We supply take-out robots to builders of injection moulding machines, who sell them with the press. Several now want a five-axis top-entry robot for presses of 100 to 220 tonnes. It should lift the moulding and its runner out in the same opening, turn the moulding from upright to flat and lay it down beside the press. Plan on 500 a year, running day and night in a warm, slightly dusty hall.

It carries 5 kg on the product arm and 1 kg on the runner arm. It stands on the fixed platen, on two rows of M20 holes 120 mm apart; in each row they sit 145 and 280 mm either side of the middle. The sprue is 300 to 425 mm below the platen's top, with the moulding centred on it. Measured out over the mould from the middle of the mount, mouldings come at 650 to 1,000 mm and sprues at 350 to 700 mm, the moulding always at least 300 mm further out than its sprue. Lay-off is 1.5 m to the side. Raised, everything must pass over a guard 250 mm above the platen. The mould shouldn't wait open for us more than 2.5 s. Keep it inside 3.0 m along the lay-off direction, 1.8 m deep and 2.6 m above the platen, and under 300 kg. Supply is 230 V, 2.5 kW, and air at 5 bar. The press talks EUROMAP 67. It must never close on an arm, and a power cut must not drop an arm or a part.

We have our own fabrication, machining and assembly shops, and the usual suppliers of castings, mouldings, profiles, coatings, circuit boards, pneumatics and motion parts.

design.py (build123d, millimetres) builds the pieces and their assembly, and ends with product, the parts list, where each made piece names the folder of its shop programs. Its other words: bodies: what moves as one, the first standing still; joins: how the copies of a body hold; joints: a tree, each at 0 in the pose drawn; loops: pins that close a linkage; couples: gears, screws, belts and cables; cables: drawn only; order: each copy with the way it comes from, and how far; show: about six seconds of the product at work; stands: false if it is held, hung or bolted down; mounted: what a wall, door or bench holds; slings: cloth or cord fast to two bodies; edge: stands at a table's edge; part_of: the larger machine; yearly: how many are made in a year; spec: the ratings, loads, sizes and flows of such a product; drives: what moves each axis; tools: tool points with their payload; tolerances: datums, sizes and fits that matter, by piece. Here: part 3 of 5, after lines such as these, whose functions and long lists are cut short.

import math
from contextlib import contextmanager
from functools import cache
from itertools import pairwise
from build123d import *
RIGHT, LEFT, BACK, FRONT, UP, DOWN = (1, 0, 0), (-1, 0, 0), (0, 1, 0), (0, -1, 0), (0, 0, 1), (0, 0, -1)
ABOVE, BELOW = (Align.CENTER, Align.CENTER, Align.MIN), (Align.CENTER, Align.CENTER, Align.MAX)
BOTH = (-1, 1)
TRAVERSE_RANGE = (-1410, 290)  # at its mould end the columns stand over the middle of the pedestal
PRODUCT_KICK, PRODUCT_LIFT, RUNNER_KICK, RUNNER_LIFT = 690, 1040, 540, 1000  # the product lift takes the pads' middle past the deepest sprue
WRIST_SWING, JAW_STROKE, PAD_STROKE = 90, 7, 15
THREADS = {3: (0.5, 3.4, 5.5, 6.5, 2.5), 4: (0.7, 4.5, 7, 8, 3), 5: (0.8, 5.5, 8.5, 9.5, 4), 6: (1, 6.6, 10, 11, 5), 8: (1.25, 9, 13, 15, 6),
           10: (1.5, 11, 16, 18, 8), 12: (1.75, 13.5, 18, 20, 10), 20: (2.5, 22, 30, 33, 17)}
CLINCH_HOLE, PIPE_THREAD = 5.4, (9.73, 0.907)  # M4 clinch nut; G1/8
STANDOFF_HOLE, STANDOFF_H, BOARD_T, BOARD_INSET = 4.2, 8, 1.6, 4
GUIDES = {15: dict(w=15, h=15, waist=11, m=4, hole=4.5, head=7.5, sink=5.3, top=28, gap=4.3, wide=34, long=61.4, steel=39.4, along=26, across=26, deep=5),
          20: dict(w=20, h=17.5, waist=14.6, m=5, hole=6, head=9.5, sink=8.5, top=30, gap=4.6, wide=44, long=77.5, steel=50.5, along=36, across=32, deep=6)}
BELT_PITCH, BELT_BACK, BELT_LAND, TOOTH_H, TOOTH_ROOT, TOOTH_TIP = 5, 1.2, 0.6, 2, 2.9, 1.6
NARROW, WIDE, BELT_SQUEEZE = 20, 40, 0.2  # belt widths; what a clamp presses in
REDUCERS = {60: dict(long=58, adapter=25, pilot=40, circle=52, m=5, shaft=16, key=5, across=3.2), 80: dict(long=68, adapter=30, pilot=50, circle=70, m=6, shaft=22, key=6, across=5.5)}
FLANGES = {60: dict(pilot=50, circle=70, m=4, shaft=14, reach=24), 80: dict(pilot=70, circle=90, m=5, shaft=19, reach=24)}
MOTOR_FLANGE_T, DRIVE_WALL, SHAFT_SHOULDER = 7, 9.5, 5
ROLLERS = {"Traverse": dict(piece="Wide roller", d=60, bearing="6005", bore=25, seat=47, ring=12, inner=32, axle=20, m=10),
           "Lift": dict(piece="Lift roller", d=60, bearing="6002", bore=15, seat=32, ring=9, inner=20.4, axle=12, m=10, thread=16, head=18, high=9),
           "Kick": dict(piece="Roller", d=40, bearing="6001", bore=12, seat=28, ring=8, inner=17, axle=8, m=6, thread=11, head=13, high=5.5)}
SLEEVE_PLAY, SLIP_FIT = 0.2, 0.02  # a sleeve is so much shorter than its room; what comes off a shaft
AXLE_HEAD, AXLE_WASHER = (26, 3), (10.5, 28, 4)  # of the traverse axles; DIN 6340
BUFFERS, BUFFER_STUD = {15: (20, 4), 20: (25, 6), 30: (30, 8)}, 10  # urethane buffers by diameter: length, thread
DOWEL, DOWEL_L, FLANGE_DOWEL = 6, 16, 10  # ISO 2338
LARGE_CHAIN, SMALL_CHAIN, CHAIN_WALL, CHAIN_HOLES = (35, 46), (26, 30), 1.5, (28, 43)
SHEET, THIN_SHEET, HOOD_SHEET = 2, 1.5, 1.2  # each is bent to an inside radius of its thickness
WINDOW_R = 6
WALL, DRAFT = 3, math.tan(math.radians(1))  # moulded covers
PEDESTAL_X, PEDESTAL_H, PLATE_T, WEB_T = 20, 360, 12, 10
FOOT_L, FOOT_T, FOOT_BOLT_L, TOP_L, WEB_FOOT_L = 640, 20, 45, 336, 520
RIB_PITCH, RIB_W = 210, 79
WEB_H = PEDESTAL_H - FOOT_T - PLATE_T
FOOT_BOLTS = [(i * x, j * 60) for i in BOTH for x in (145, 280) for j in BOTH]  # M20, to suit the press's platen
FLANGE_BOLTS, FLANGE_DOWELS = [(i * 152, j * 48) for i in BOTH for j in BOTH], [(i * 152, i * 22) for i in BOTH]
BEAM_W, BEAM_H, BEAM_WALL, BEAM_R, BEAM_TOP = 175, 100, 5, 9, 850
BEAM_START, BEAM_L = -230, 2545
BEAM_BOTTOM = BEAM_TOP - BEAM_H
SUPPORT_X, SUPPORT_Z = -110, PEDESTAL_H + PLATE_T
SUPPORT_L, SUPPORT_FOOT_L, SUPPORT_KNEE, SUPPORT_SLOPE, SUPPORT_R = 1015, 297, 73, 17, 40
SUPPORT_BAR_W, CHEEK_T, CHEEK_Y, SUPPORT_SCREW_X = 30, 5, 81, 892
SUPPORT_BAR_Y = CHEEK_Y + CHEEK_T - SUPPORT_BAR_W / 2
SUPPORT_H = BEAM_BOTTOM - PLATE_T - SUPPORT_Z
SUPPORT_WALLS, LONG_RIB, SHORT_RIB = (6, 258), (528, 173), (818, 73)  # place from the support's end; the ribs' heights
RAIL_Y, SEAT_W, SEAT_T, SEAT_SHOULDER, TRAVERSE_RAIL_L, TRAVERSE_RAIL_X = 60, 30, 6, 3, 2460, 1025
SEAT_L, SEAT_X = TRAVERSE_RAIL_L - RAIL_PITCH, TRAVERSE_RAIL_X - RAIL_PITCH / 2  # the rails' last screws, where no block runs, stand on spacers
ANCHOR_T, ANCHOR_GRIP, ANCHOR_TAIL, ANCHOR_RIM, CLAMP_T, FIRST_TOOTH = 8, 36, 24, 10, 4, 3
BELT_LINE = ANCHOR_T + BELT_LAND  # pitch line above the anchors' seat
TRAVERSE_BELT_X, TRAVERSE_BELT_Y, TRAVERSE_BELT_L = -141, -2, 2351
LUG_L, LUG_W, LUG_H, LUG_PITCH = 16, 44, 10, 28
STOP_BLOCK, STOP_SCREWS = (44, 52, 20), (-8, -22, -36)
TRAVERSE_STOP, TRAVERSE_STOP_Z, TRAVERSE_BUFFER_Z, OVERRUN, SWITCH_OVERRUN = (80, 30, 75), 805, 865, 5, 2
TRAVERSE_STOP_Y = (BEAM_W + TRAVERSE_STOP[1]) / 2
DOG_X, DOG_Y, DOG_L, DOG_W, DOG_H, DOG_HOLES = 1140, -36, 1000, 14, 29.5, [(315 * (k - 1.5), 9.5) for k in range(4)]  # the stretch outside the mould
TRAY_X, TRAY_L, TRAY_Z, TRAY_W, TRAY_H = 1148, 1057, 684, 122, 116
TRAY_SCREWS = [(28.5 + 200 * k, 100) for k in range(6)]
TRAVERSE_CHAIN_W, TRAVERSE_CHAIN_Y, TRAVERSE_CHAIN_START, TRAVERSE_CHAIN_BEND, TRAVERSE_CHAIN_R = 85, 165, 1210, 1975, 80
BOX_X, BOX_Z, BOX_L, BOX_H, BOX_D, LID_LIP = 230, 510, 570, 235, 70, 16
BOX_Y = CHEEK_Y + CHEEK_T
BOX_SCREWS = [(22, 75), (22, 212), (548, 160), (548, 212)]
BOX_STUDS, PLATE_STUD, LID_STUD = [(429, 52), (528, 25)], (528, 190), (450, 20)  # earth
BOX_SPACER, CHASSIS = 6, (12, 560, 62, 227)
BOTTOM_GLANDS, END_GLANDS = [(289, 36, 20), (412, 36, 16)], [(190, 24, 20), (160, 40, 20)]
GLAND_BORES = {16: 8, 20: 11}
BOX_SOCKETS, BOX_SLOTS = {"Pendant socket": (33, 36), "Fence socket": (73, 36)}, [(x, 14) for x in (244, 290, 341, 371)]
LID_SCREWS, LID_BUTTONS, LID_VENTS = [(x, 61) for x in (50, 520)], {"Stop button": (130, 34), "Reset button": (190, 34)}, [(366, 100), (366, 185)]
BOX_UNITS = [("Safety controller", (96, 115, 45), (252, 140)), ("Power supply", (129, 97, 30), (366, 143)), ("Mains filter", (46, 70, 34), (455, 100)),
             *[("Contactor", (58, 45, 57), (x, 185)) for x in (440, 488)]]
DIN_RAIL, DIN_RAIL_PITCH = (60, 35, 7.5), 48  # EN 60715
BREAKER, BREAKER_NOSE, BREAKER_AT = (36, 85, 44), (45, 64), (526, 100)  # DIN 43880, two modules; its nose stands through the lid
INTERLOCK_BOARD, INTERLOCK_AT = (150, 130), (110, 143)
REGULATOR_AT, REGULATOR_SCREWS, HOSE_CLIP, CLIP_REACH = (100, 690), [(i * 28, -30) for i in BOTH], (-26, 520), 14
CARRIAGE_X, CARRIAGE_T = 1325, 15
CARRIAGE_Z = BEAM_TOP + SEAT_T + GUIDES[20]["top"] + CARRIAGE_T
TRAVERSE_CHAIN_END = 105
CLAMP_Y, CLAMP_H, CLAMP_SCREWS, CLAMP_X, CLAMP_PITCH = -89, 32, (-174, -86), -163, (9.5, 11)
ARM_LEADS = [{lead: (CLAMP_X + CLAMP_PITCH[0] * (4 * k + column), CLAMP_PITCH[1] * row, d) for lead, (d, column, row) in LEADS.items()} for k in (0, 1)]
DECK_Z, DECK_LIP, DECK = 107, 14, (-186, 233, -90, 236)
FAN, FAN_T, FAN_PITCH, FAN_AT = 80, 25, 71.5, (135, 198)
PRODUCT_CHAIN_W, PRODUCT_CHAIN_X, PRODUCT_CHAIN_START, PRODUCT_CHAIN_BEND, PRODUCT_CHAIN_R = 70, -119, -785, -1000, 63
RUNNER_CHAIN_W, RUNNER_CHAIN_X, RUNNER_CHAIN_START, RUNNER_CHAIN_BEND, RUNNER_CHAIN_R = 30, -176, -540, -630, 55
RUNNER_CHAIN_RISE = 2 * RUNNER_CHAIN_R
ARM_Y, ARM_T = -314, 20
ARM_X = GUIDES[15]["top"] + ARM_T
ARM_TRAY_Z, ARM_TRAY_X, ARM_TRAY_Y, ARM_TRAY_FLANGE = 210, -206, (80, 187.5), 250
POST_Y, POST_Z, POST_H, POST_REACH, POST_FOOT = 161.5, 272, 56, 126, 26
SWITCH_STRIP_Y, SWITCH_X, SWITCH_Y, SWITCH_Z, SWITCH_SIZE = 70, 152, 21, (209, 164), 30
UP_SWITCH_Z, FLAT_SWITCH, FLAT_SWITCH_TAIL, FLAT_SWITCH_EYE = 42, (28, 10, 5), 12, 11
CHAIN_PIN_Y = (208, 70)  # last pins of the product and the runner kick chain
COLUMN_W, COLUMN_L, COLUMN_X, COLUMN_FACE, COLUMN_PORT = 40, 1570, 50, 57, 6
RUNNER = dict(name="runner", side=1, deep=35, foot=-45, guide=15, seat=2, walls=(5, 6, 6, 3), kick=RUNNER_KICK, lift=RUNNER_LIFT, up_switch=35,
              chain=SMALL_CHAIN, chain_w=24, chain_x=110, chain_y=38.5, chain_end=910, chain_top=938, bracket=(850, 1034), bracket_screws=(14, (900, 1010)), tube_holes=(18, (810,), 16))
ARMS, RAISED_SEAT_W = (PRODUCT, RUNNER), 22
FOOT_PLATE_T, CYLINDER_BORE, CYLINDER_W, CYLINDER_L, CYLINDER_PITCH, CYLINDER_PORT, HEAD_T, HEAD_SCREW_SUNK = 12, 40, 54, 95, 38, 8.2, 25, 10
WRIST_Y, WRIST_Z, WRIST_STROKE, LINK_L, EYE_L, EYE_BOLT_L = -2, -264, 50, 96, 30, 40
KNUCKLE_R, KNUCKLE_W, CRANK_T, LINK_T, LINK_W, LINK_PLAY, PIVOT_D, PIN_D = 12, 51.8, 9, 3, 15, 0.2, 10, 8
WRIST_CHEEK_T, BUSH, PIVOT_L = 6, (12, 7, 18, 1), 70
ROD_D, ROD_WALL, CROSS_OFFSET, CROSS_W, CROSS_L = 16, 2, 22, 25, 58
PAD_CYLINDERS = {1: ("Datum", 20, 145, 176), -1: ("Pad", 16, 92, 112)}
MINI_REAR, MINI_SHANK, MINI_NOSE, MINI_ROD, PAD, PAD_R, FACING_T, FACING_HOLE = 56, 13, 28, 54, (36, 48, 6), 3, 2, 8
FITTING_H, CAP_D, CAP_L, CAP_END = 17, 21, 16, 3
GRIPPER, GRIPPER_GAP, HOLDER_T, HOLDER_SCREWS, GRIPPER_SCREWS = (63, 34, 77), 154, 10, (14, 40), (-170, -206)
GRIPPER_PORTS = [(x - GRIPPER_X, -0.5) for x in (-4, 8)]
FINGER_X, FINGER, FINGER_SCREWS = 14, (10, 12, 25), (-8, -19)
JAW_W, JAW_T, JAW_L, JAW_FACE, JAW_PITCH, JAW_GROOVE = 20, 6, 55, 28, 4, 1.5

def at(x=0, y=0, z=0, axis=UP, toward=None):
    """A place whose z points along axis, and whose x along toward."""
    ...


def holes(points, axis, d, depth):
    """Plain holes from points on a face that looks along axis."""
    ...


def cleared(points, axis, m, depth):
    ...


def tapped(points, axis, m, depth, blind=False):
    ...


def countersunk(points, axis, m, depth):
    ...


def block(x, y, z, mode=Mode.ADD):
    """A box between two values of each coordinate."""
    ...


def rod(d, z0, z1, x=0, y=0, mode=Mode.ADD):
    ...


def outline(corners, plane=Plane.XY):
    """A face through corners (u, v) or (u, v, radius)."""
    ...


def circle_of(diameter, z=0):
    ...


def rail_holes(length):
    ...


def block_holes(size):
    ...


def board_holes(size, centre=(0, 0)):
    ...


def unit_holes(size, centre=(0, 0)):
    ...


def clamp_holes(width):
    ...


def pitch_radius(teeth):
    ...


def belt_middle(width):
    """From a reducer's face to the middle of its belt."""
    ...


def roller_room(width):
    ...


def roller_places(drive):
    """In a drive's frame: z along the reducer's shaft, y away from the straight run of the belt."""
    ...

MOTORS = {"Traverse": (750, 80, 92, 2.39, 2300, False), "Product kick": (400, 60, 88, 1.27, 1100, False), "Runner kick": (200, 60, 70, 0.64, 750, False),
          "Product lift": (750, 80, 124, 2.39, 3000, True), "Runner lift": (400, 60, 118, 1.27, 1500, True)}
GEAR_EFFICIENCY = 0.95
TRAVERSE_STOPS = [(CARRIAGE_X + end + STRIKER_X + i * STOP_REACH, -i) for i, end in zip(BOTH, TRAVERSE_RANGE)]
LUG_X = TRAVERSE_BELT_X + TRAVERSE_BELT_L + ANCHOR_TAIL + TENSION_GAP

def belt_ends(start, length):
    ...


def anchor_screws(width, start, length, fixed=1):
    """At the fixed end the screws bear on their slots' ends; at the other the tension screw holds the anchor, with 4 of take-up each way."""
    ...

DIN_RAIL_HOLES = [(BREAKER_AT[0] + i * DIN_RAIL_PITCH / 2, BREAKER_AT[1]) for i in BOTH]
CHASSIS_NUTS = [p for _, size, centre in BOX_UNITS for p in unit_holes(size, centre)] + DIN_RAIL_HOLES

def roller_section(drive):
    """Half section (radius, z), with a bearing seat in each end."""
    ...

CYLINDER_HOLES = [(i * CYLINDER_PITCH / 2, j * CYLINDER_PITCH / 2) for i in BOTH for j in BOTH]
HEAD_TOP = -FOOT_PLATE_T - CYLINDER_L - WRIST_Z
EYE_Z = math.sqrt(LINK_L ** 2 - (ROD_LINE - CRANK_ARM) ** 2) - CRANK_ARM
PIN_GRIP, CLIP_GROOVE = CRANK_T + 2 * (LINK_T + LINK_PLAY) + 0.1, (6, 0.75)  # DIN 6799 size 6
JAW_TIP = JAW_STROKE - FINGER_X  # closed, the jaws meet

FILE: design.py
JAW_GROOVES = [JAW_PITCH * (k - 1.5) for k in range(4)], [JAW_PITCH * k - JAW_L for k in range(1, JAW_FACE // JAW_PITCH)]


def make_jaw():
    """Lies on a finger's outer face. Its face looks toward -x; grooves along and across the sprue leave teeth on it."""
    back, half = FINGER[0] / 2, JAW_W / 2
    vee = [(JAW_TIP, -JAW_GROOVE), (JAW_TIP + JAW_GROOVE, 0), (JAW_TIP, JAW_GROOVE)]
    with BuildPart() as jaw:
        block((JAW_TIP, back + JAW_T), (-half, half), (-JAW_L, -2))
        block((JAW_TIP, back), (-half, half), (JAW_FACE - JAW_L, 0), Mode.SUBTRACT)
        for y in JAW_GROOVES[0]:
            extrude(outline([(x, y + v) for x, v in vee]), JAW_L, dir=DOWN, mode=Mode.SUBTRACT)
        for z in JAW_GROOVES[1]:
            extrude(outline([(x, z + v) for x, v in vee], Plane.XZ), half, both=True, mode=Mode.SUBTRACT)
        cleared([(back + JAW_T, 0, z) for z in FINGER_SCREWS], RIGHT, 5, JAW_T)
    return jaw.part


# ================================================================ bought parts: fasteners
def hexagon(across, z0, z1, mode=Mode.ADD):
    with BuildSketch(Plane.XY.offset(z0)) as sketch:
        RegularPolygon(across / 2, 6, major_radius=False)
    extrude(sketch.sketch, z1 - z0, mode=mode)


def turned(section):
    revolve(outline(section, Plane.XZ), Axis.Z)


def screw(standard, m, length):
    """The face that bears on the work lies on z = 0; of a countersunk or set screw, its top."""
    r, key = m / 2, THREADS[m][4]
    head, top, key = {"ISO4762": ([(r, 0), (THREADS[m][2] / 2, 0), (THREADS[m][2] / 2, 0.9 * m), (THREADS[m][2] / 2 - 0.1 * m, m)], m, key),
                      "ISO7380": ([(r, 0), (0.95 * m, 0), (0.95 * m, 0.08 * m), (0.75 * m, 0.37 * m), (0.4 * m, 0.55 * m)], 0.55 * m, 0.62 * m),
                      "ISO4026": ([(r, 0)], 0, m / 2),
                      "ISO10642": ([(r, -0.62 * m), (1.12 * m, 0)], 0, 0.62 * m)}[standard]
    point = 0.1 * m
    with BuildPart() as body:
        turned([(0, -length), (r - point, -length), (r, 2 * point - length), *head, (0, top)])
        hexagon(key, top - 0.4 * m, top, Mode.SUBTRACT)
    return body.part


def ring(bore, outside, width):
    with BuildPart() as body:
        rod(outside, 0, width)
        rod(bore, 0, width, mode=Mode.SUBTRACT)
    return body.part


def nut(m, across, high):
    with BuildPart() as body:
        hexagon(across, 0, high)
        rod(m, 0, high, mode=Mode.SUBTRACT)
    return body.part


def dowel(d, length):
    with BuildPart() as body:
        rod(d, 0, length)
        chamfer(body.edges().filter_by(GeomType.CIRCLE), d / 10)
    return body.part


def e_clip():
    with BuildPart() as clip:
        add(ring(CLIP_GROOVE[0], 12, 0.7))
        block((0, 6), (-2.6, 2.6), (0, 1), Mode.SUBTRACT)
    return clip.part


def clinch_nut():
    with BuildPart() as body:
        rod(7.9, 0, 2)
        rod(CLINCH_HOLE, -0.9, 0)
        rod(4, -0.9, 2, mode=Mode.SUBTRACT)
    return body.part


def grommet(window):
    """A U-section strip round a window in a sheet that lies below z = 0."""
    *_, length, width = window
    with BuildPart() as strip:
        for grow, z0, z1, mode in ((1.5, 0, 1.5, Mode.ADD), (0, -SHEET, 0, Mode.ADD), (1.5, -SHEET - 1.5, -SHEET, Mode.ADD), (-1.5, -SHEET - 1.5, 1.5, Mode.SUBTRACT)):
            with BuildSketch(Plane.XY.offset(z0)):
                RectangleRounded(length + 2 * grow, width + 2 * grow, WINDOW_R + grow)
            extrude(amount=z1 - z0, mode=mode)
    return strip.part


def column_grommet(arm):
    """For a column's outer wall, which lies below z = 0."""
    r, t = arm["tube_holes"][2] / 2, arm["walls"][1]
    with BuildPart() as body:
        turned([(r - 1.5, 1.5), (r + 1.5, 1.5), (r + 1.5, 0), (r, 0), (r, -t), (r + 1.5, -t), (r + 1.5, -t - 1.5), (r - 1.5, -t - 1.5)])
    return body.part


def lead_clamp():
    with BuildPart() as body:
        block((CLAMP_SCREWS[0] - 4.5, CLAMP_SCREWS[1] + 4.5), (-6, 6), (0, CLAMP_H))
        cleared([(x, 0, CLAMP_H) for x in CLAMP_SCREWS], UP, 4, CLAMP_H)
        for x, z, d in [*ARM_LEADS[0].values(), *ARM_LEADS[1].values()]:
            holes([(x, 6, z)], BACK, d, 12)
    return body.part


def hose_clip():
    with BuildPart() as clip:
        block((-CLIP_REACH, 6), (-6, 6), (0, 1))
        with Locations(at(-CLIP_REACH, 0, 5.5, BACK)):
            Cylinder(5.2, 12)
            Cylinder(4, 12, mode=Mode.SUBTRACT)
        cleared([(0, 0, 1)], UP, 5, 1)
    return clip.part


def panel_socket():
    with BuildPart() as body:
        rod(16, -10, 0)
        hexagon(19, 0, 3)
        rod(12, 3, 13)
        rod(9, 5, 13, mode=Mode.SUBTRACT)
        block((3.5, 5), (-1, 1), (5, 13))  # key
    return body.part


def deck_post():
    with BuildPart() as post:
        hexagon(10, 0, DECK_Z)
        rod(5, -10, 0)
        tapped([(0, 0, DECK_Z)], UP, 5, 12)
    return post.part


def buffer(d):
    length, m = BUFFERS[d]
    with BuildPart() as body:
        rod(d, 0, length)
        fillet(body.edges().sort_by(Axis.Z)[-1], d / 10)
        rod(m, -BUFFER_STUD, 0)
    return body.part


def gland(m):
    with BuildPart() as body:
        rod(m, -8, 0)
        hexagon(m + 4, 0, 4)
        turned([(0, 4), (m / 2 + 1.5, 4), (m / 2 + 1.5, 19), (m / 2 - 2, 25), (0, 25)])
        rod(GLAND_BORES[m], -8, 25, mode=Mode.SUBTRACT)
    return body.part


# ================================================================ bought parts: guides and drives
def rail_section(size, play=0):
    g = GUIDES[size]
    half, waist, h = g["w"] / 2 + play, g["waist"] / 2 + play, g["h"]
    side = [(half, 0), (half, 0.25 * h), (waist, 0.4 * h), (waist, 0.6 * h), (half, 0.75 * h), (half, h - 1 + play), (half - 1, h + play)]
    return outline(side + [(-y, z) for y, z in side[::-1]], Plane.YZ)


def rail(size, length):
    g = GUIDES[size]
    points = [(x, 0, g["h"]) for x in rail_holes(length)]
    with BuildPart() as body:
        extrude(rail_section(size), length / 2, both=True)
        holes(points, UP, g["hole"], g["h"])
        holes(points, UP, g["head"], g["sink"])
    return body.part


def guide_block(size):
    g = GUIDES[size]
    with BuildPart() as body:
        block((-g["steel"] / 2, g["steel"] / 2), (-g["wide"] / 2, g["wide"] / 2), (g["gap"], g["top"]))
        block((-g["long"] / 2, g["long"] / 2), (0.5 - g["wide"] / 2, g["wide"] / 2 - 0.5), (g["gap"], g["top"] - 2))  # ball returns and wipers
        extrude(rail_section(size, 0.05), g["long"], both=True, mode=Mode.SUBTRACT)
        tapped([(*p, g["top"]) for p in block_holes(size)], UP, g["m"], g["deep"])
    return body.part


def tooth(play=0):
    """Hangs from the land of a belt whose pitch line lies on y = 0."""
    root, tip, deep = TOOTH_ROOT / 2 + play, TOOTH_TIP / 2 + play, BELT_LAND + TOOTH_H + play
    return [(-root, 0), (-root, -BELT_LAND), (-tip, -deep), (tip, -deep), (root, -BELT_LAND), (root, 0)]


def belt_run(width, length):
    """The straight run of an open belt from anchor to anchor."""
    teeth = [(x + u, z) for x in range(FIRST_TOOTH, length, BELT_PITCH) for u, z in tooth()[1:-1]]
    with BuildPart() as belt:
        side = Wire.make_polygon([(x, -width / 2, z) for x, z in [(0, -BELT_LAND), *teeth, (length, -BELT_LAND), (length, BELT_BACK), (0, BELT_BACK)]])
        extrude(Face(side), width, dir=BACK, clean=False)
    return belt.part


def belt_loop(drive):
    """Where the same belt leaves its straight run: under one roller, over the pulley and under the other."""
    r, ((_, low), (side, _)) = pitch_radius(drive["teeth"]), roller_places(drive)
    sole = BELT_BACK + 0.05 - drive["drop"]

    def omega(out):
        with BuildSketch() as sketch:
            Circle(r + out)
            Rectangle(2 * (r + out), -low, align=(Align.CENTER, Align.MAX))
            with Locations((0, low)):
                Rectangle(2 * side, low - sole, align=(Align.CENTER, Align.MAX))
            with Locations(*roller_places(drive)):
                Circle(side - r - out, mode=Mode.SUBTRACT)
        return sketch.sketch

    quarter = drive["teeth"] // 4
    teeth = [Rot(0, 0, 90 * k / quarter) * Pos(0, r) for k in range(-quarter, quarter + 1)]
    teeth += [Pos(i * r, -y) * Rot(0, 0, -90 * i) for i in BOTH for y in range(BELT_PITCH, int(-low), BELT_PITCH)]
    back, land, one = omega(BELT_BACK - 0.02), omega(-BELT_LAND), outline(tooth())
    with BuildPart() as loop:
        with BuildSketch():
            add(back)
            add(land, mode=Mode.SUBTRACT)
            with Locations(*teeth):
                add(one)
        extrude(amount=drive["width"] / 2, both=True)
    return loop.part


def pulley_end(drive):
    return belt_middle(drive["width"]) + drive["width"] / 2 + 1.5


def pulley(drive):
    r, end, reducer = pitch_radius(drive["teeth"]), pulley_end(drive), REDUCERS[drive["reducer"]]
    start, groove = end - drive["width"] - 3, outline(tooth(0.15))
    with BuildPart() as body:
        with BuildSketch(Plane.XY.offset(start)):
            Circle(r - BELT_LAND - 0.03)
            with Locations(*[Rot(0, 0, 360 * k / drive["teeth"]) * Pos(0, r) for k in range(drive["teeth"])]):
                add(groove, mode=Mode.SUBTRACT)
        extrude(amount=end - start)
        for z in (start, end - 1):
            rod(2 * r + 6, z, z + 1)
        rod(reducer["shaft"] + 14, SHAFT_SHOULDER, start)
        rod(reducer["shaft"], 0, end, mode=Mode.SUBTRACT)
        block((-reducer["key"] / 2, reducer["key"] / 2), (0, (reducer["shaft"] + reducer["key"]) / 2), (0, end), Mode.SUBTRACT)  # DIN 6885 keyway
    return body.part


def reducer_back(drive):
    return -REDUCERS[drive["reducer"]]["long"] - REDUCERS[drive["reducer"]]["adapter"]

def reducer_housing(drive, axis):
    size, flange = drive["reducer"], MOTORS[axis][1]
    r, f, back = REDUCERS[size], FLANGES[flange], reducer_back(drive)
    with BuildPart() as body:
        with BuildSketch(Plane.XY.offset(back)):
            RectangleRounded(flange, flange, 5)
        extrude(amount=r["adapter"])
        rod(size, -r["long"], 0)
        rod(r["pilot"] - 0.02, 0, 3)
        for d, z0, z1 in ((r["shaft"] + 5.1, -8, 3), (size - 22, 6 - r["long"], -8), (34, back, 6 - r["long"]), (f["pilot"], back, back + 3.5)):
            rod(d, z0, z1, mode=Mode.SUBTRACT)
        tapped(circle_of(r["circle"]), UP, r["m"], 12)
        tapped(circle_of(f["circle"], back), DOWN, f["m"], 12)
    return body.part


def reducer_output(drive):
    """Planet carrier and keyed shaft."""
    r, end = REDUCERS[drive["reducer"]], pulley_end(drive) - 0.5
    with BuildPart() as body:
        rod(drive["reducer"] - 22.2, -30, -8.1)
        rod(r["shaft"] + 5, -8.1, SHAFT_SHOULDER)
        rod(r["shaft"] - 0.02, SHAFT_SHOULDER, end)
        block((0.01 - r["key"] / 2, r["key"] / 2 - 0.01), (0, (r["shaft"] + r["key"]) / 2 - 0.3), (SHAFT_SHOULDER + 3, end - 2))
        tapped([(0, 0, end)], UP, 5, 12)
    return body.part


def reducer_input(drive, axis):
    """Sun wheel, and the collar that clamps the motor's shaft."""
    f, back = FLANGES[MOTORS[axis][1]], reducer_back(drive)
    with BuildPart() as body:
        rod(12, back + 30, -30.5)
        rod(33.8, back + 5, back + 30)
        rod(f["shaft"], back, back + f["reach"] + 1, mode=Mode.SUBTRACT)
        block((0, 17), (-0.5, 0.5), (back, back + 20), Mode.SUBTRACT)
        with Locations(at(13, 0, back + 12, BACK)):
            Cylinder(2, 12)  # its screw, across the slit
    return body.part


def motor_plug(axis, end=0, plug=0):
    """A motor's three plugs lie side by side: the middle of one, or its end toward the shaft (1) or the back (-1)."""
    return 8.5 * plug, MOTORS[axis][1] / 2 + 7, 22 + 10 * end - MOTORS[axis][2]


def motor_stator(axis):
    _, flange, length, *_ = MOTORS[axis]
    f, (_, y, z) = FLANGES[flange], motor_plug(axis)
    with BuildPart() as body:
        with BuildSketch():
            Rectangle(flange, flange)
            Rectangle(*[f["circle"] - THREADS[f["m"]][2] - 2] * 2, rotation=45, mode=Mode.INTERSECT)
        extrude(amount=-length)
        with BuildSketch():
            RectangleRounded(flange, flange, 5)
        extrude(amount=-MOTOR_FLANGE_T)
        rod(f["pilot"] - 0.02, 0, 3)
        block((-13, 13), (y - 7, y + 7), (z - 10, z + 10))
        rod(flange - 26, 30 - length, -10, mode=Mode.SUBTRACT)
        rod(f["shaft"] + 0.1, 15 - length, 3, mode=Mode.SUBTRACT)
        cleared(circle_of(f["circle"]), UP, f["m"], MOTOR_FLANGE_T)
    return body.part


def motor_rotor(axis):
    _, flange, length, *_ = MOTORS[axis]
    with BuildPart() as body:
        rod(FLANGES[flange]["shaft"], 16 - length, FLANGES[flange]["reach"])
        rod(flange - 27, 30.1 - length, -10.1)
    return body.part


def inner_ring(name):
    r = ROLLERS[name]
    return ring(r["bore"], r["inner"], r["ring"])


def outer_ring(name):
    r = ROLLERS[name]
    return ring(r["inner"] + 0.1, r["seat"], r["ring"])


def axle(name, length):
    """ISO 7379 shoulder screw; its shoulder seats on z = 0."""
    r = ROLLERS[name]
    with BuildPart() as body:
        rod(r["m"], -r["thread"], 0)
        rod(r["axle"] - SLIP_FIT, 0, length)
        rod(r["head"], length, length + r["high"])
        hexagon(r["axle"] / 2, length + 2, length + r["high"], Mode.SUBTRACT)
    return body.part


def chain_turn(chain):
    """The angle through which a chain turns, and the length of the run that follows."""
    reach = Vector(*chain["end"]) - Vector(chain["run"], chain["r"])
    back = math.sqrt(reach.length ** 2 - chain["r"] ** 2)
    return math.atan2(reach.Y, reach.X) % math.tau + math.atan2(chain["r"], back), back


def chain_pins(chain):
    """A chain runs from the origin along x, turns left, and runs back to its end."""
    run, r, (turn, back) = chain["run"], chain["r"], chain_turn(chain)
    length = run + r * turn + back
    count = round(length / chain["size"][1])
    for k in range(count + 1):
        s = k * length / count
        a = min(max(s - run, 0) / r, turn)
        rest = s - run - r * a
        yield Vector(run + r * math.sin(a) + rest * math.cos(a), r - r * math.cos(a) + rest * math.sin(a))


def chain_seats(chain):
    """For each end: its last pin, and the face that it is screwed to."""
    return [(0, 0, -chain["size"][0] / 2), (*chain["end"], chain["end"][1] + chain["seat"])]


def cable_chain(chain):
    """Outer and inner links in turn, with their cross bars and two end brackets."""
    (high, pitch), half, t = chain["size"], chain["w"] / 2, CHAIN_WALL
    links = [(Pos((a + b) / 2) * Rot(0, 0, math.degrees(math.atan2((b - a).Y, (b - a).X))), (b - a).length) for a, b in pairwise(chain_pins(chain))]
    with BuildPart() as body:
        for layer in (0, 1):
            with BuildSketch() as plates:
                for place, length in links[layer::2]:
                    with Locations(place):
                        SlotCenterToCenter(length, high - 0.2 * layer)
            for j in BOTH:
                extrude(Pos(0, 0, j * (half - layer * t / 2)) * plates.sketch, t / 2, dir=(0, 0, -j))
        with BuildSketch() as bars:
            with Locations(*[place * Pos(0, j * (high - t - 0.6) / 2) for place, _ in links for j in BOTH]):
                Rectangle(0.3 * pitch, t)
        extrude(bars.sketch, half - t / 4, both=True)
        for x, y, seat in chain_seats(chain):
            way, tail = math.copysign(1, y - seat), x - CHAIN_HOLES[1] - 8
            for j in BOTH:
                block((tail, x - 4), (seat, y + way * (high / 2 - 1)), (j * half, j * (half - t)))
            block((tail, x - CHAIN_HOLES[0] + 8), (seat, seat + way * t), (-half, half))
            cleared([(x - u, seat, 0) for u in CHAIN_HOLES], (0, -way, 0), 4, t)
    return body.part


# ================================================================ bought parts: air
PISTON_REACH = HEAD_TOP - EYE_Z - EYE_L
CYLINDER_PORTS = [(CYLINDER_W / 2, 0, z) for z in (-CYLINDER_PORT, CYLINDER_PORT - CYLINDER_L)]


def wrist_cylinder():
    """ISO 21287; the rod comes out toward +z."""
    with BuildPart() as body:
        with BuildSketch():
            RectangleRounded(CYLINDER_W, CYLINDER_W, 5)
            with Locations(*[(x, j * CYLINDER_W / 2) for x in (-7, 7) for j in BOTH]):
                Rectangle(4, 7, mode=Mode.SUBTRACT)  # sensor slots
        extrude(amount=-CYLINDER_L)
        rod(CYLINDER_BORE, -30 - WRIST_STROKE, -18, mode=Mode.SUBTRACT)
        rod(12.1, -18, 0, mode=Mode.SUBTRACT)
        holes([(*p, 0) for p in CYLINDER_HOLES], UP, 5.1, CYLINDER_L)
        holes(CYLINDER_PORTS, RIGHT, PIPE_THREAD[0], 6.5)
    return body.part


def wrist_piston():
    with BuildPart() as body:
        rod(CYLINDER_BORE - 0.1, -30, -18)
        rod(12, -18, PISTON_REACH)
        tapped([(0, 0, PISTON_REACH)], UP, 8, 14)
    return body.part


def eye_bolt():
    """DIN 444 M8; the eye's axis is x."""
    with BuildPart() as body:
        Cylinder(9, CRANK_T, rotation=(0, 90, 0))
        rod(8, 0, EYE_BOLT_L)
        holes([(CRANK_T / 2, 0, 0)], RIGHT, PIN_D, CRANK_T)
    return body.part


def bush():
    outside, length, flange, t = BUSH
    with BuildPart() as body:
        turned([(PIVOT_D / 2 + 0.02, t - length), (outside / 2, t - length), (outside / 2, 0), (flange / 2, 0), (flange / 2, t), (PIVOT_D / 2 + 0.02, t)])
    return body.part


def fitting():
    with BuildPart() as body:
        rod(5, -4, 0)
        hexagon(9, 0, 4)
        rod(8.8, 4, FITTING_H - 3)
        rod(6, FITTING_H - 3, FITTING_H - 1.5)
        rod(9.5, FITTING_H - 1.5, FITTING_H)
        rod(4, 3, FITTING_H, mode=Mode.SUBTRACT)
        rod(2.5, -4, 3, mode=Mode.SUBTRACT)
    return body.part


VALVE_L, VALVE_NIPPLES, VALVE_NIPPLE_L = 26, (10, 20), 13  # pilot inlet, and the branch that pilots the other valve


def flow_control():
    """Throttles the air that leaves the cylinder, and so sets the wrist's speed. Its check valve lets that air out only while the other line has pressure."""
    with BuildPart() as body:
        rod(PIPE_THREAD[0], -5.5, 0)
        hexagon(13, 0, 4)
        rod(13, 4, VALVE_L)
        with Locations(at(0, 0, 11, RIGHT)):
            Cylinder(3, 14, align=ABOVE)  # needle, with its lock nut
        with Locations(*[at(0, 0, z, LEFT) for z in VALVE_NIPPLES]):
            Cylinder(4, VALVE_NIPPLE_L, align=ABOVE)
        rod(4, 3, VALVE_L, mode=Mode.SUBTRACT)
        rod(2.5, -5.5, 3, mode=Mode.SUBTRACT)
    return body.part


def cross_clamp():
    """Grips one rod along x and one along y; each slit end has its screw."""
    with BuildPart() as body:
        Box(CROSS_W, CROSS_W, CROSS_L)
        chamfer(body.edges().filter_by(Axis.Z), 1)
        for way, bore, across in ((-1, RIGHT, BACK), (1, BACK, RIGHT)):
            with Locations(at(0, 0, way * CROSS_OFFSET / 2, bore)):
                Cylinder(ROD_D / 2, CROSS_W, mode=Mode.SUBTRACT)
            with Locations(at(0, 0, way * (CROSS_L + CROSS_OFFSET) / 4, bore, UP)):
                Box((CROSS_L - CROSS_OFFSET) / 2, 1.5, CROSS_W, mode=Mode.SUBTRACT)
            with Locations(at(0, 0, way * (CROSS_L / 2 - 5), across)):
                Cylinder(2, CROSS_W)
                with Locations((0, 0, CROSS_W / 2), (0, 0, -CROSS_W / 2)):
                    Cylinder(3.5, 3, mode=Mode.SUBTRACT)
    return body.part


def rod_plug():
    with BuildPart() as plug:
        rod(ROD_D - 2 * ROD_WALL + 0.5, -8, 0)
        rod(ROD_D - 0.2, 0, 1.5)
    return plug.part


def rod_cap():
    with BuildPart() as cap:
        rod(CAP_D, CAP_END - CAP_L, CAP_END)
        fillet(cap.edges().sort_by(Axis.Z)[-1], 2)
        rod(ROD_D - 0.4, -CAP_L, 0, mode=Mode.SUBTRACT)
    return cap.part


def mini_port(way):
    return PAD_CYLINDERS[way][1] / 2 + 1.5, 0, 5 - MINI_REAR


MINI_REED = (0, -PAD_CYLINDERS[-1][1] / 2 - 4, -MINI_SHANK - 24)  # where the reed switch's lead leaves


def pad_cylinder(way):
    """Spring return, with a shank for a cross clamp; it pushes toward +z."""
    bore, (x, _, z) = PAD_CYLINDERS[way][1], mini_port(way)
    with BuildPart() as body:
        rod(bore + 4, -MINI_REAR, -MINI_SHANK)
        rod(ROD_D, -MINI_SHANK, MINI_NOSE - 10)
        rod(12, MINI_NOSE - 10, MINI_NOSE)
        if way < 0:
            block((-2.5, 2.5), (MINI_REED[1] - 2, MINI_REED[1] + 3), (MINI_REED[2], MINI_REED[2] + 20))
        rod(bore, -44, PAD_STROKE - 36, mode=Mode.SUBTRACT)
        rod(8.1, -44, MINI_NOSE, mode=Mode.SUBTRACT)
        holes([(x + 0.5, 0, z)], RIGHT, 4, 8)
    return body.part


def pad_piston(way):
    with BuildPart() as body:
        rod(PAD_CYLINDERS[way][1] - 0.1, -44, -36)
        rod(8, -36, MINI_ROD)
        tapped([(0, 0, MINI_ROD)], UP, 3, 10)
    return body.part


def distributor():
    """One inlet and two outlets, on a clip for a rod along x."""
    with BuildPart() as body:
        Cylinder(ROD_D / 2 + 2, 10, rotation=(0, 90, 0))
        block((-14, 14), (-7, 7), (-30, -ROD_D / 2 - 1))
        holes([(5, 0, 0)], RIGHT, ROD_D, 10)
        block((-5, 5), (-6, 6), (0, ROD_D), Mode.SUBTRACT)
    return body.part


def gripper_body():
    wide, deep, high = GRIPPER
    with BuildPart() as body:
        Box(wide, deep, high, align=ABOVE)
        chamfer(body.edges().filter_by(Axis.Z), 1.5)
        for j in BOTH:
            block((j * (FINGER_X - JAW_STROKE - FINGER[0] / 2), j * (FINGER_X + FINGER[0] / 2)), (-FINGER[1] / 2 - 0.05, FINGER[1] / 2 + 0.05), (0, 10.05), Mode.SUBTRACT)
        tapped([(wide / 2, 0, z + GRIPPER_GAP + high) for z in GRIPPER_SCREWS], RIGHT, 5, 10)
        tapped([(*p, high) for p in GRIPPER_PORTS], UP, 5, 5)
    return body.part


def gripper_finger():
    thick, wide, long = FINGER
    with BuildPart() as finger:
        block((-thick / 2, thick / 2), (-wide / 2, wide / 2), (-long, 10))
        tapped([(thick / 2, 0, z) for z in FINGER_SCREWS], RIGHT, 5, thick)
    return finger.part


def regulator():
    """Lock-out valve, filter and regulator with gauge, on a bracket that lies on z = 0; y points down."""
    with BuildPart() as body:
        block((-35, 35), (-38, 10), (0, SHEET))
        block((-20, 20), (-22, 22), (SHEET, 46))
        rod(36, 46, 58)
        block((-60, -20), (-18, 18), (10, 42))
        rod(30, 42, 56, -42)  # the valve's handle
        for y, d, length in ((22, 34, 70), (-50, 28, 28)):  # bowl and knob
            with Locations(at(0, y, 24, BACK)):
                Cylinder(d / 2, length, align=ABOVE)
        cleared([(*p, SHEET) for p in REGULATOR_SCREWS], UP, 5, SHEET)
    return body.part


# ================================================================ bought parts: electrics
def unit(size, ribs=0):
    long, wide, high = size
    with BuildPart() as body:
        block((-wide / 2, wide / 2), (-long / 2, long / 2), (0, high))
        block((-8, 8), (-long / 2 - 11, long / 2 + 11), (0, SHEET))
        cleared([(*p, SHEET) for p in unit_holes(size)], UP, 4, SHEET)
        for k in range(1, ribs):
            y = long * (k / ribs - 0.5)
            block((-wide / 2, wide / 2), (y - 1, y + 1), (0.7 * high, high), Mode.SUBTRACT)
    return body.part


FAN_HOLES = [(i * FAN_PITCH / 2, j * FAN_PITCH / 2) for i in BOTH for j in BOTH]


def fan():
    with BuildPart() as body:
        with BuildSketch():
            RectangleRounded(FAN, FAN, 4)
            Circle(FAN / 2 - 2, mode=Mode.SUBTRACT)
            Circle(17.5)
        extrude(amount=FAN_T)
        with Locations(*[Rot(0, 0, 360 * k / 7) * Pos(27.5, 0, FAN_T / 2) * Rot(40, 0, 0) for k in range(7)]):
            Box(22, 18, 1)
        cleared([(*p, 0) for p in FAN_HOLES], DOWN, 4, FAN_T)
    return body.part


def stop_button():
    """IEC 60947-5-5, for a 22 mm hole in the lid."""
    with BuildPart() as body:
        turned([(0, -47), (10, -47), (10, -13), (11, -13), (11, 0), (14.75, 0), (14.75, 11), (9, 11), (9, 20), (20, 22), (20, 33, 3), (10, 39), (0, 39)])
    return body.part


def reset_button():
    with BuildPart() as body:
        turned([(0, -40), (10, -40), (10, -13), (11, -13), (11, 0), (14.75, 0), (14.75, 11), (11, 11), (11, 10), (0, 10)])
    return body.part


def din_rail():
    long, wide, high = DIN_RAIL
    side = [(12.5, 1), (12.5, high), (wide / 2, high), (wide / 2, high - 1), (13.5, high - 1), (13.5, 0)]
    with BuildPart() as body:
        extrude(outline(side + [(-y, z) for y, z in side[::-1]], Plane.YZ), long / 2, both=True)
        cleared([(i * DIN_RAIL_PITCH / 2, 0, 1) for i in BOTH], UP, 4, 1)
    return body.part


def circuit_breaker():
    """Clips onto a rail whose top lies on z = 0."""
    (wide, long, shoulder), (nose, front), lip = BREAKER, BREAKER_NOSE, DIN_RAIL[1] / 2
    mouth = [(lip, 0), (lip, -1), (lip - 0.6, -1), (lip + 0.6, -5)]
    with BuildPart() as body:
        block((-wide / 2, wide / 2), (-long / 2, long / 2), (-5, shoulder))
        extrude(outline(mouth + [(-y, z) for y, z in mouth[::-1]], Plane.YZ), wide / 2, both=True, mode=Mode.SUBTRACT)
        for j in BOTH:  # each catch stands on a spring arm
            block((-wide / 2, wide / 2), (j * (lip - 1), j * lip), (0, 14), Mode.SUBTRACT)
            block((-wide / 2, wide / 2), (j * (lip + 2), j * (lip + 3.5)), (-5, 14), Mode.SUBTRACT)
        block((-wide / 2, wide / 2), (-nose / 2, nose / 2), (shoulder, front))
        block((2 - wide / 2, wide / 2 - 2), (-9, -2), (front, front + 8))  # toggle
    return body.part


def flat_switch():
    long, wide, high = FLAT_SWITCH
    with BuildPart() as body:
        block((-FLAT_SWITCH_TAIL, long - FLAT_SWITCH_TAIL), (-wide / 2, wide / 2), (0, high))
        countersunk([(0, 0, high)], UP, 3, high)
    return body.part


def pressure_switch():
    with BuildPart() as body:
        Box(SWITCH_SIZE, SWITCH_SIZE, 32, align=ABOVE)
        fillet(body.edges().filter_by(Axis.Z), 2)
        block((-12, 12), (-12, 12), (31, 32), Mode.SUBTRACT)  # display
        tapped([(i * 10, 0, 0) for i in BOTH], DOWN, 3, 6)
    return body.part


# ================================================================ putting it together
PLACES, BODIES, PIECES, SERVOS, STEPS = {}, {}, {}, {}, [[]]
JOINS, JOINTS, COUPLES, DRIVES, SLINGS, CABLES = [], [], [], [], [], []
# Screws on what moves, and the axles, get medium threadlocker; those in plastic covers, boards and earth studs don't
SCREW_NAMES = {"ISO4762": "Cap screw", "ISO7380": "Button screw", "ISO10642": "Countersunk screw", "ISO4026": "Set screw"}
HERE = Location()


class Link:
    """A frame on a body. It places pieces and notes their order; side = -1 mirrors the points and ways that it is given."""

    def __init__(self, body, frame=HERE, side=1):
        self.body, self.frame, self.side = body, frame, side

    def to(self, place=HERE, body=None, side=1):
        return Link(body or self.body, self.frame * place, side)

    def flip(self, v):
        return v[0], self.side * v[1], v[2]

    def at(self, x=0, y=0, z=0, axis=UP, toward=None):
        return at(*self.flip((x, y, z)), self.flip(axis), toward and self.flip(toward))

    def point(self, p=(0, 0, 0)):
        return [round(v, 3) for v in (self.frame * Pos(self.flip(p))).position]

    def way(self, v):
        return [round(a - b, 3) for a, b in zip(self.point(v), self.point())]

    def place(self, name, *places):
        names = []
        for place in places or [HERE]:
            PLACES.setdefault(name, []).append(self.frame * place)
            names.append(f"{name}-{len(PLACES[name])}")
        BODIES.setdefault(self.body, []).extend(names)
        return names

    def step(self, names, way=UP, travel=60):
        STEPS[-1].append({"put": names, "from": self.way(way), "travel": travel} if way else {"put": names, "in_place": "threaded"})
        return list(names)

    def from_side(self, lift, shift):
        """What was put last comes in sideways, and then down."""
        STEPS[-1][-1] = {"put": STEPS[-1][-1]["put"], "path": [self.way((0, 0, lift)), self.way(shift)]}

    def put(self, name, *places, way=UP, travel=60):
        return self.step(self.place(name, *places), way, travel)

    def screws(self, standard, m, length, points, axis=UP, sunk=0):
        """Screws whose heads lie sunk below points on a face that looks along axis."""
        size = f"M{m}x{length}"
        name = f"{SCREW_NAMES[standard]} {size}"
        PIECES[name] = {"bought": f"{standard} {size}", "finish": "blackened steel" if standard == "ISO4762" else "zinc steel"}
        return self.put(name, *[self.at(*p, axis) * Pos(0, 0, -sunk) for p in points], way=axis, travel=length + sunk + 3)

    def caps(self, m, length, points, axis=UP, sunk=0):
        return self.screws("ISO4762", m, length, points, axis, sunk)

    def sunk_caps(self, m, length, points, axis=UP):
        return self.caps(m, length, points, axis, m + 0.5)

    def buttons(self, m, length, points, axis=UP, sunk=0):
        return self.screws("ISO7380", m, length, points, axis, sunk)

    def flush(self, m, length, points, axis=UP):
        return self.screws("ISO10642", m, length, points, axis)

    def clinch(self, sheet, points, axis=UP, t=SHEET):
        """Nuts, pressed into the back of a sheet whose face at points looks along axis."""
        back = tuple(-Vector(axis))
        join("press", self.put("Clinch nut", *[self.at(*p, back) * Pos(0, 0, t) for p in points], way=back, travel=3), sheet)

    def dowels(self, piece, points, axis, proud):
        """Pressed into a piece's face, which looks along axis, until they stand proud of it by so much."""
        join("press", self.put(f"Dowel {DOWEL}x{DOWEL_L}", *[self.at(*p, axis) * Pos(0, 0, proud - DOWEL_L) for p in points], way=axis, travel=DOWEL_L + 2), piece)

    def buffers(self, d, points, axis):
        self.put(f"Buffer {d}", *[self.at(*p, axis) for p in points], way=axis, travel=BUFFER_STUD + 2)

    def earth_studs(self, points, axis, t):
        """Each takes the ring lugs of earth wires under its nut, on bare metal."""
        self.buttons(4, 10, points, tuple(-Vector(axis)), -t)
        self.put("Nut M4", *[self.at(*p, axis) for p in points], way=axis, travel=11)

    @contextmanager
    def aside(self, name, way=UP, travel=60):
        """What is put within is built aside, and goes in as one."""
        STEPS.append([])
        yield
        steps = STEPS.pop()
        STEPS[-1].append({"group": name, "steps": steps})
        self.step([f"@{name}"], way, travel)

    def joint(self, kind, body, axis, place=HERE, side=1, **words):
        """The link that moves on this one at place."""
        link = self.to(place, body, side)
        JOINTS.append({"name": body, "type": kind, "on": self.body, "moves": body, "at": link.point(), "axis": self.way(axis), **words})
        return link


def join(kind, these, those):
    JOINS.extend([a, b, kind] for a in these for b in those)


def fit_rail(link, name, size, length, screw_length):
    g = GUIDES[size]
    link.put(name)
    link.caps(g["m"], screw_length, [(x, 0, g["h"]) for x in rail_holes(length)], UP, g["sink"])


def fit_stop(link):
    link.put("Stop block")
    link.sunk_caps(6, 20, [(x, 0, STOP_BLOCK[2]) for x in STOP_SCREWS])


def belt_frames(link, length):
    """The frames of both anchors of a belt that starts at the link's origin and runs along x."""
    return [link.to(at(x, 0, 0, UP, (way, 0, 0))) for x, way in belt_ends(0, length)]


def fit_belt(link, name, width, length, screw_length, fixed=1):
    anchor, clamp = ("Wide anchor", "Wide clamp") if width == WIDE else ("Belt anchor", "Belt clamp")
    for end in belt_frames(link, length):
        end.put(anchor)
    link.caps(5, screw_length, [(*p, ANCHOR_T) for p in anchor_screws(width, 0, length, fixed)])
    belt = link.put(name, Pos(0, 0, BELT_LINE))
    for end in belt_frames(link, length):
        end.put(clamp, Pos(0, 0, BELT_LINE + BELT_BACK - BELT_SQUEEZE))
        end.caps(5, 12, [(*p, BELT_LINE + BELT_BACK - BELT_SQUEEZE + CLAMP_T) for p in clamp_holes(width)])
    return belt[0]


def fit_rollers(link, drive, axis, way, travel, axles=(0, 0), socket=0):
    """The two rollers of a drive, each made up with its bearings and sleeve; axles: the lengths of their shoulder screws."""
    r, room, shoulder, rollers = ROLLERS[drive["name"]], roller_room(drive["width"]), roller_section(drive)[0][1], []
    for k, ((x, y), length) in enumerate(zip(roller_places(drive), axles), 1):
        fixed = link.to(Pos(x, y, belt_middle(drive["width"])))
        turning = fixed.joint("hinge", f"{axis.lower()} roller {k}", UP)
        with fixed.aside(turning.body, way, travel):
            rollers += turning.put(r["piece"])
            for end in (UP, DOWN):
                seat = at(0, 0, end[2] * shoulder, end)
                outer = turning.place(f"Bearing {r['bearing']} outer ring", seat)
                fixed.step(outer + fixed.place(f"Bearing {r['bearing']} inner ring", seat), end, r["ring"] + 4)
                join("press", outer, rollers[-1:])
                if end == UP:
                    fixed.put(f"{drive['name']} sleeve", Pos(0, 0, -SLEEVE_PLAY / 2 * (not length)), way=DOWN, travel=room)
        if length:
            fixed.put(f"Axle {r['axle']}x{length}", Pos(0, 0, -room / 2 - socket), travel=length + r["thread"] + 3)
        else:
            fixed.put("Axle washer", Pos(0, 0, room / 2 - SLEEVE_PLAY), travel=10)
            fixed.buttons(r["m"], 16, [(0, 0, room / 2 - SLEEVE_PLAY + AXLE_WASHER[2])])
    return rollers


def fit_servo(link, drive, axis):
    """Reducer, motor and pulley in a drive's frame."""
    r, f, back, end = REDUCERS[drive["reducer"]], FLANGES[MOTORS[axis][1]], reducer_back(drive), pulley_end(drive)
    slow, fast = link.joint("hinge", f"{axis.lower()} pulley", UP), link.joint("hinge", f"{axis.lower()} rotor", UP)
    with link.aside(f"{axis.lower()} servo", DOWN, end + 40):
        reducer = link.step(link.place(f"{axis} reducer") + fast.place(f"{axis} reducer input") + slow.place(f"{axis} reducer output"))
        motor = link.step(link.place(f"{axis} motor", Pos(0, 0, back)) + fast.place(f"{axis} motor rotor", Pos(0, 0, back)), DOWN, 30)
        link.caps(f["m"], 16, circle_of(f["circle"], back - MOTOR_FLANGE_T), DOWN)
    link.flush(r["m"], 20, circle_of(r["circle"], DRIVE_WALL))
    wheel = slow.put(f"{drive['name']} pulley", travel=end)
    slow.put("Shaft washer", Pos(0, 0, end), travel=10)
    slow.caps(5, 12, [(0, 0, end + SHEET)])
    SERVOS[axis] = link.to(Pos(0, 0, back))
    join("clamp", reducer[1:2], motor[1:])
    COUPLES.append({"follows": fast.body, "drive": slow.body, "ratio": drive["ratio"], "between": reducer[1:], "unit": True})
    force = round(MOTORS[axis][3] * drive["ratio"] * GEAR_EFFICIENCY / pitch_radius(drive["teeth"]) * 1000, -1)
    DRIVES.append({"joint": axis.lower(), "by": motor, "rated": force, "peak": 3 * force, "speed": drive["speed"], "brake": MOTORS[axis][5]})
    return wheel[0]


def thread_belt(link, drive, axis, belt, wheel, rollers):
    loop = link.put(f"{drive['name']} belt loop", Pos(0, 0, belt_middle(drive["width"])), way=None)
    for k, copy in enumerate(rollers, 1):
        COUPLES.append({"follows": f"{axis.lower()} roller {k}", "drive": axis.lower(), "friction": True, "between": [copy, belt]})
    COUPLES.append({"follows": f"{axis.lower()} pulley", "drive": f"{axis.lower()} roller 1", "between": [wheel, rollers[0]], "belt": loop[0], "crossed": True})


def fit_chain(name, fixed, moving):
    chain = CHAINS[name]
    ends = [Link(body, chain["frame"]) for body in (fixed, moving)]
    SLINGS.append(ends[chain["end"][1] > 2 * chain["r"]].put(name, way=None) + [fixed, moving])
    for end, (x, y, seat) in zip(ends, chain_seats(chain)):
        way = math.copysign(1, y - seat)
        end.buttons(4, 6, [(x - u, seat + way * CHAIN_WALL, 0) for u in CHAIN_HOLES], (0, way, 0))
    chain["ends"] = ends


def chain_nuts(name, end, link, sheet):
    x, y, seat = chain_seats(CHAINS[name])[end]
    Link(link.body, CHAINS[name]["frame"]).clinch(sheet, [(x - u, seat, 0) for u in CHAIN_HOLES], (0, math.copysign(1, y - seat), 0))


def fit_unit(link, name, size, centre):
    link.put(name, Pos(*centre))
    link.caps(4, 6, [(*p, SHEET) for p in unit_holes(size, centre)])


def fit_board(link, name, size, centre):
    """On standoffs that are pressed into the sheet below z = 0."""
    link.put(name, Pos(*centre, STANDOFF_H - SHEET))
    link.buttons(3, 6, [(*p, STANDOFF_H - SHEET + BOARD_T) for p in board_holes(size, centre)])


def press_standoffs(link, sheet, size, centre):
    join("press", link.put("Standoff", *[Pos(*p, -SHEET) for p in board_holes(size, centre)], way=DOWN, travel=10), sheet)


def fit_switch(link, shims=0):
    for k in range(shims):
        link.put("Switch shim", Pos(0, 0, k * SHEET), travel=8)
    link.put("Proximity switch", Pos(0, 0, shims * SHEET), travel=8)
    link.flush(3, (10, 12, 16)[shims], [(0, 0, FLAT_SWITCH[2] + shims * SHEET)])


def drafted(face, x):
    """How far out the head of an M4 button screw sits, at x, on a moulded wall that starts at face."""
    return face - (x - 3.8) * DRAFT


base = Link("frame", Pos(0, 0, FOOT_BOLT_L - FOOT_T))  # the foot bolts reach into the press
BODIES["frame"] = []
carriage = base.joint("slide", "traverse", RIGHT, Pos(CARRIAGE_X, 0, CARRIAGE_Z), range=list(TRAVERSE_RANGE))
units, columns = {}, {}
for arm in ARMS:
    name, side = arm["name"], arm["side"]
    waits = {"after": {"product kick": -PRODUCT_KICK}} if arm is RUNNER else {}
    units[name] = carriage.joint("slide", f"{name} kick", BACK, Pos(ARM_X, ARM_Y, 0), side, range=[-arm["kick"], 0], **waits)
    columns[name] = units[name].joint("slide", f"{name} lift", UP, Pos(COLUMN_X, side * COLUMN_FACE, arm["foot"]), side, range=[-arm["lift"], 0])
wrist_mount = columns["product"].to(Pos(0, WRIST_Y, WRIST_Z))
tool = wrist_mount.joint("hinge", "wrist", RIGHT, range=[0, WRIST_SWING])
box = base.to(Pos(BOX_X, BOX_Y, BOX_Z))
deck = carriage.to(Pos(0, 0, DECK_Z + SHEET))
CHASSIS_Y = THIN_SHEET + BOX_SPACER + SHEET


def plane_of(link, origin, x, y):
    return link.frame * at(*origin, tuple(Vector(x).cross(Vector(y))), x)


# Cable chains: links, width, frame, straight run, bend, last pin of the moving end, and its seat from that pin
CHAINS = {
    "Traverse chain": dict(size=LARGE_CHAIN, w=TRAVERSE_CHAIN_W, frame=plane_of(base, (TRAVERSE_CHAIN_START, TRAVERSE_CHAIN_Y, TRAY_Z + SHEET + LARGE_CHAIN[0] / 2), RIGHT, UP),
                           run=TRAVERSE_CHAIN_BEND - TRAVERSE_CHAIN_START, r=TRAVERSE_CHAIN_R, end=(CARRIAGE_X + TRAVERSE_CHAIN_END - TRAVERSE_CHAIN_START, 2 * TRAVERSE_CHAIN_R),
                           seat=CARRIAGE_Z - CARRIAGE_T - TRAY_Z - SHEET - LARGE_CHAIN[0] / 2 - 2 * TRAVERSE_CHAIN_R),
    "Product kick chain": dict(size=LARGE_CHAIN, w=PRODUCT_CHAIN_W, frame=plane_of(carriage, (PRODUCT_CHAIN_X, PRODUCT_CHAIN_START, LARGE_CHAIN[0] / 2), FRONT, UP),
                               run=PRODUCT_CHAIN_START - PRODUCT_CHAIN_BEND, r=PRODUCT_CHAIN_R, end=(PRODUCT_CHAIN_START - ARM_Y + CHAIN_PIN_Y[0], ARM_TRAY_Z + SHEET), seat=-LARGE_CHAIN[0] / 2),
    "Runner kick chain": dict(size=SMALL_CHAIN, w=RUNNER_CHAIN_W, frame=plane_of(carriage, (RUNNER_CHAIN_X, RUNNER_CHAIN_START, SMALL_CHAIN[0] / 2), FRONT, UP),
                              run=RUNNER_CHAIN_START - RUNNER_CHAIN_BEND, r=RUNNER_CHAIN_R, end=(RUNNER_CHAIN_START - ARM_Y - CHAIN_PIN_Y[1], RUNNER_CHAIN_RISE), seat=-SMALL_CHAIN[0] / 2)}
for arm in ARMS:
    pin_y, pin_z = POST_Y - arm["chain"][0] / 2, POST_Z + sum(CHAIN_HOLES) / 2
    CHAINS[f"{arm['name'].title()} lift chain"] = dict(
        size=arm["chain"], w=arm["chain_w"], frame=plane_of(units[arm["name"]], (arm["chain_x"], arm["side"] * pin_y, pin_z), UP, (0, -arm["side"], 0)),
        run=arm["chain_top"] - pin_z, r=(pin_y - arm["chain_y"]) / 2, end=(arm["foot"] + arm["chain_end"] - pin_z, pin_y - arm["chain_y"]), seat=arm["side"] * arm["chain"][0] / 2)

def build_frame():
    foot = base.put("Pedestal foot", Pos(PEDESTAL_X, 0, 0))
    web = base.put("Pedestal web", at(PEDESTAL_X, WEB_T / 2, FOOT_T, FRONT))
    ribs = base.put("Pedestal rib", *[at(PEDESTAL_X + i * RIB_PITCH / 2 - j * WEB_T / 2, j * WEB_T / 2, FOOT_T, (j, 0, 0), (0, j, 0)) for i in BOTH for j in BOTH], travel=WEB_H + 10)
    top = base.put("Pedestal top", Pos(PEDESTAL_X, 0, FOOT_T + WEB_H))
    join("weld", foot + top, web + ribs)
    join("weld", web, ribs)
    bolts = []
    for way in BOTH:
        bolts += base.caps(20, FOOT_BOLT_L, [(PEDESTAL_X + x, y, FOOT_T) for x, y in FOOT_BOLTS if y * way > 0])
        base.from_side(FOOT_BOLT_L + 5, (0, way * BEAM_W, 0))
    PIECES[f"Cap screw M20x{FOOT_BOLT_L}"]["hosted"] = True
    join("press", base.put("Dowel 10x20", *[Pos(PEDESTAL_X + x, y, PEDESTAL_H - 10) for x, y in FLANGE_DOWELS], travel=15), top)
    with base.aside("traverse beam"):
        flange = base.put("Support flange", Pos(PEDESTAL_X, 0, PEDESTAL_H))
        cheeks = base.put("Front cheek", at(SUPPORT_X, -CHEEK_Y, SUPPORT_Z, FRONT))
        walls = base.put("Support wall", *[at(SUPPORT_X + x, 0, SUPPORT_Z + SUPPORT_H, RIGHT) for x in SUPPORT_WALLS], way=BACK, travel=BEAM_W)
        ribs = [base.put(name, at(SUPPORT_X + rib[0], 0, SUPPORT_Z + SUPPORT_H, RIGHT), way=BACK)[0] for name, rib in (("Long rib", LONG_RIB), ("Short rib", SHORT_RIB))]
        cheeks += base.put("Rear cheek", at(SUPPORT_X, BOX_Y, SUPPORT_Z, FRONT), way=BACK)
        bars = base.put("Support bar", *[Pos(SUPPORT_X + SUPPORT_L / 2, j * SUPPORT_BAR_Y, BEAM_BOTTOM - PLATE_T) for j in BOTH])
        tube = base.put("Traverse tube", Pos(BEAM_START, 0, BEAM_TOP))
        base.caps(10, 20, [(SUPPORT_SCREW_X, j * SUPPORT_BAR_Y, BEAM_BOTTOM - PLATE_T) for j in BOTH], DOWN)
        seats = base.put("Rail seat", *[at(SEAT_X, j * RAIL_Y, BEAM_TOP, UP, (j, 0, 0)) for j in BOTH])
        stops = base.put("Traverse stop", *[at(x, TRAVERSE_STOP_Y, TRAVERSE_STOP_Z, UP, (way, 0, 0)) for x, way in TRAVERSE_STOPS], way=BACK)
    join("weld", cheeks, flange + walls + ribs)
    join("weld", flange, walls)
    join("weld", tube, bars + seats + stops)
    JOINS.extend([a, b, "weld"] for a, b in zip(cheeks, bars))
    for way in BOTH:
        base.caps(12, 40, [(PEDESTAL_X + x, y, SUPPORT_Z) for x, y in FLANGE_BOLTS if x * way > 0])
        base.from_side(45, (way * 2 * TOP_L, 0, 0))
    for j in BOTH:
        base.put("Spacer", Pos(TRAVERSE_RAIL_X + rail_holes(TRAVERSE_RAIL_L)[-1], j * RAIL_Y, BEAM_TOP), travel=10)
        fit_rail(base.to(Pos(TRAVERSE_RAIL_X, j * RAIL_Y, BEAM_TOP + SEAT_T)), "Traverse rail", 20, TRAVERSE_RAIL_L, 20)
    for x, way in TRAVERSE_STOPS:
        base.buffers(30, [(x, TRAVERSE_STOP_Y, TRAVERSE_BUFFER_Z)], (way, 0, 0))
    belt = fit_belt(base.to(Pos(TRAVERSE_BELT_X, TRAVERSE_BELT_Y, BEAM_TOP)), "Traverse belt", WIDE, TRAVERSE_BELT_L, 14)
    lug = base.to(Pos(LUG_X, TRAVERSE_BELT_Y, BEAM_TOP))
    lug.put("Tension lug")
    lug.caps(5, 16, [(LUG_L / 2, j * LUG_PITCH / 2, LUG_H) for j in BOTH])
    lug.caps(4, 30, [(LUG_L, 0, ANCHOR_T / 2)], RIGHT)
    dog = base.to(Pos(DOG_X, DOG_Y, BEAM_TOP))
    dog.put("Zone dog")
    dog.buttons(4, 8, [(*p, SHEET) for p in DOG_HOLES])
    tray = base.to(Pos(TRAY_X, BEAM_W / 2, TRAY_Z))
    with tray.aside("chain tray", BACK):
        chain_nuts("Traverse chain", 0, base, tray.put("Chain tray"))
    tray.buttons(5, 8, [(x, SHEET, z) for x, z in TRAY_SCREWS], BACK)
    return belt, foot + bolts


def build_box():
    t, face = THIN_SHEET, box.to(at(0, CHASSIS_Y, 0, BACK))  # on the mounting plate, y points down
    with box.aside("junction box", BACK):
        case = box.put("Junction box")
        for z, axis in ((0, DOWN), (BOX_H, UP)):
            box.clinch(case, [(x, y, z) for x, y in LID_SCREWS], axis, t)
        box.earth_studs([(x, t, z) for x, z in BOX_STUDS], BACK, t)
    for m, wall in [(m, at(x, y, 0, DOWN)) for x, y, m in BOTTOM_GLANDS] + [(m, at(BOX_L, y, z, RIGHT)) for z, y, m in END_GLANDS]:
        box.to(wall).put(f"Gland M{m}", travel=12)
        box.to(wall).put(f"Gland nut M{m}", Pos(0, 0, -t - 4), way=DOWN, travel=8)
    for name, (x, y) in BOX_SOCKETS.items():
        box.to(at(x, y, 0, DOWN)).put(name, travel=15)
        box.to(at(x, y, 0, DOWN)).put("Gland nut M16", Pos(0, 0, -t - 4), way=DOWN, travel=10)
    box.put("Spacer", *[at(x, t, z, BACK) for x, z in BOX_SCREWS], way=BACK, travel=BOX_D)
    board = INTERLOCK_AT[0], -INTERLOCK_AT[1]
    with box.aside("mounting plate", BACK, BOX_D + 5):
        plate = box.put("Mounting plate", at(0, CHASSIS_Y, 0, FRONT))
        press_standoffs(face, plate, INTERLOCK_BOARD, board)
        face.clinch(plate, [(x, -z, 0) for x, z in CHASSIS_NUTS])
        face.earth_studs([(PLATE_STUD[0], -PLATE_STUD[1], 0)], UP, SHEET)
        fit_board(face, "Interlock board", INTERLOCK_BOARD, board)
        for name, size, (x, z) in BOX_UNITS:
            fit_unit(face, name, size, (x, -z))
        top_hat = face.put("DIN rail", Pos(BREAKER_AT[0], -BREAKER_AT[1]))
        face.caps(4, 6, [(x, -z, 1) for x, z in DIN_RAIL_HOLES])
        join("snap", face.put("Circuit breaker", Pos(BREAKER_AT[0], -BREAKER_AT[1], DIN_RAIL[2])), top_hat)
    box.caps(5, 16, [(x, CHASSIS_Y, z) for x, z in BOX_SCREWS], BACK)
    with box.aside("box lid", BACK):
        box.put("Box lid")
        for name, (x, z) in LID_BUTTONS.items():
            button = box.to(at(x, BOX_D + 2 * t, z, BACK))
            button.put(name)
            button.put("Stop button nut", Pos(0, 0, -t - 6), way=DOWN, travel=50)
        box.earth_studs([(LID_STUD[0], BOX_D + t, LID_STUD[1])], FRONT, t)
    for z, axis in ((-t, DOWN), (BOX_H + t, UP)):
        box.buttons(4, 6, [(x, y, z) for x, y in LID_SCREWS], axis)
    air = base.to(at(REGULATOR_AT[0], BOX_Y, REGULATOR_AT[1], BACK))
    air.put("Filter regulator")
    air.caps(5, 8, [(*p, SHEET) for p in REGULATOR_SCREWS])
    clip = base.to(at(HOSE_CLIP[0], BOX_Y, HOSE_CLIP[1], BACK))
    clip.put("Hose clip")
    clip.buttons(5, 6, [(0, 0, 1)])
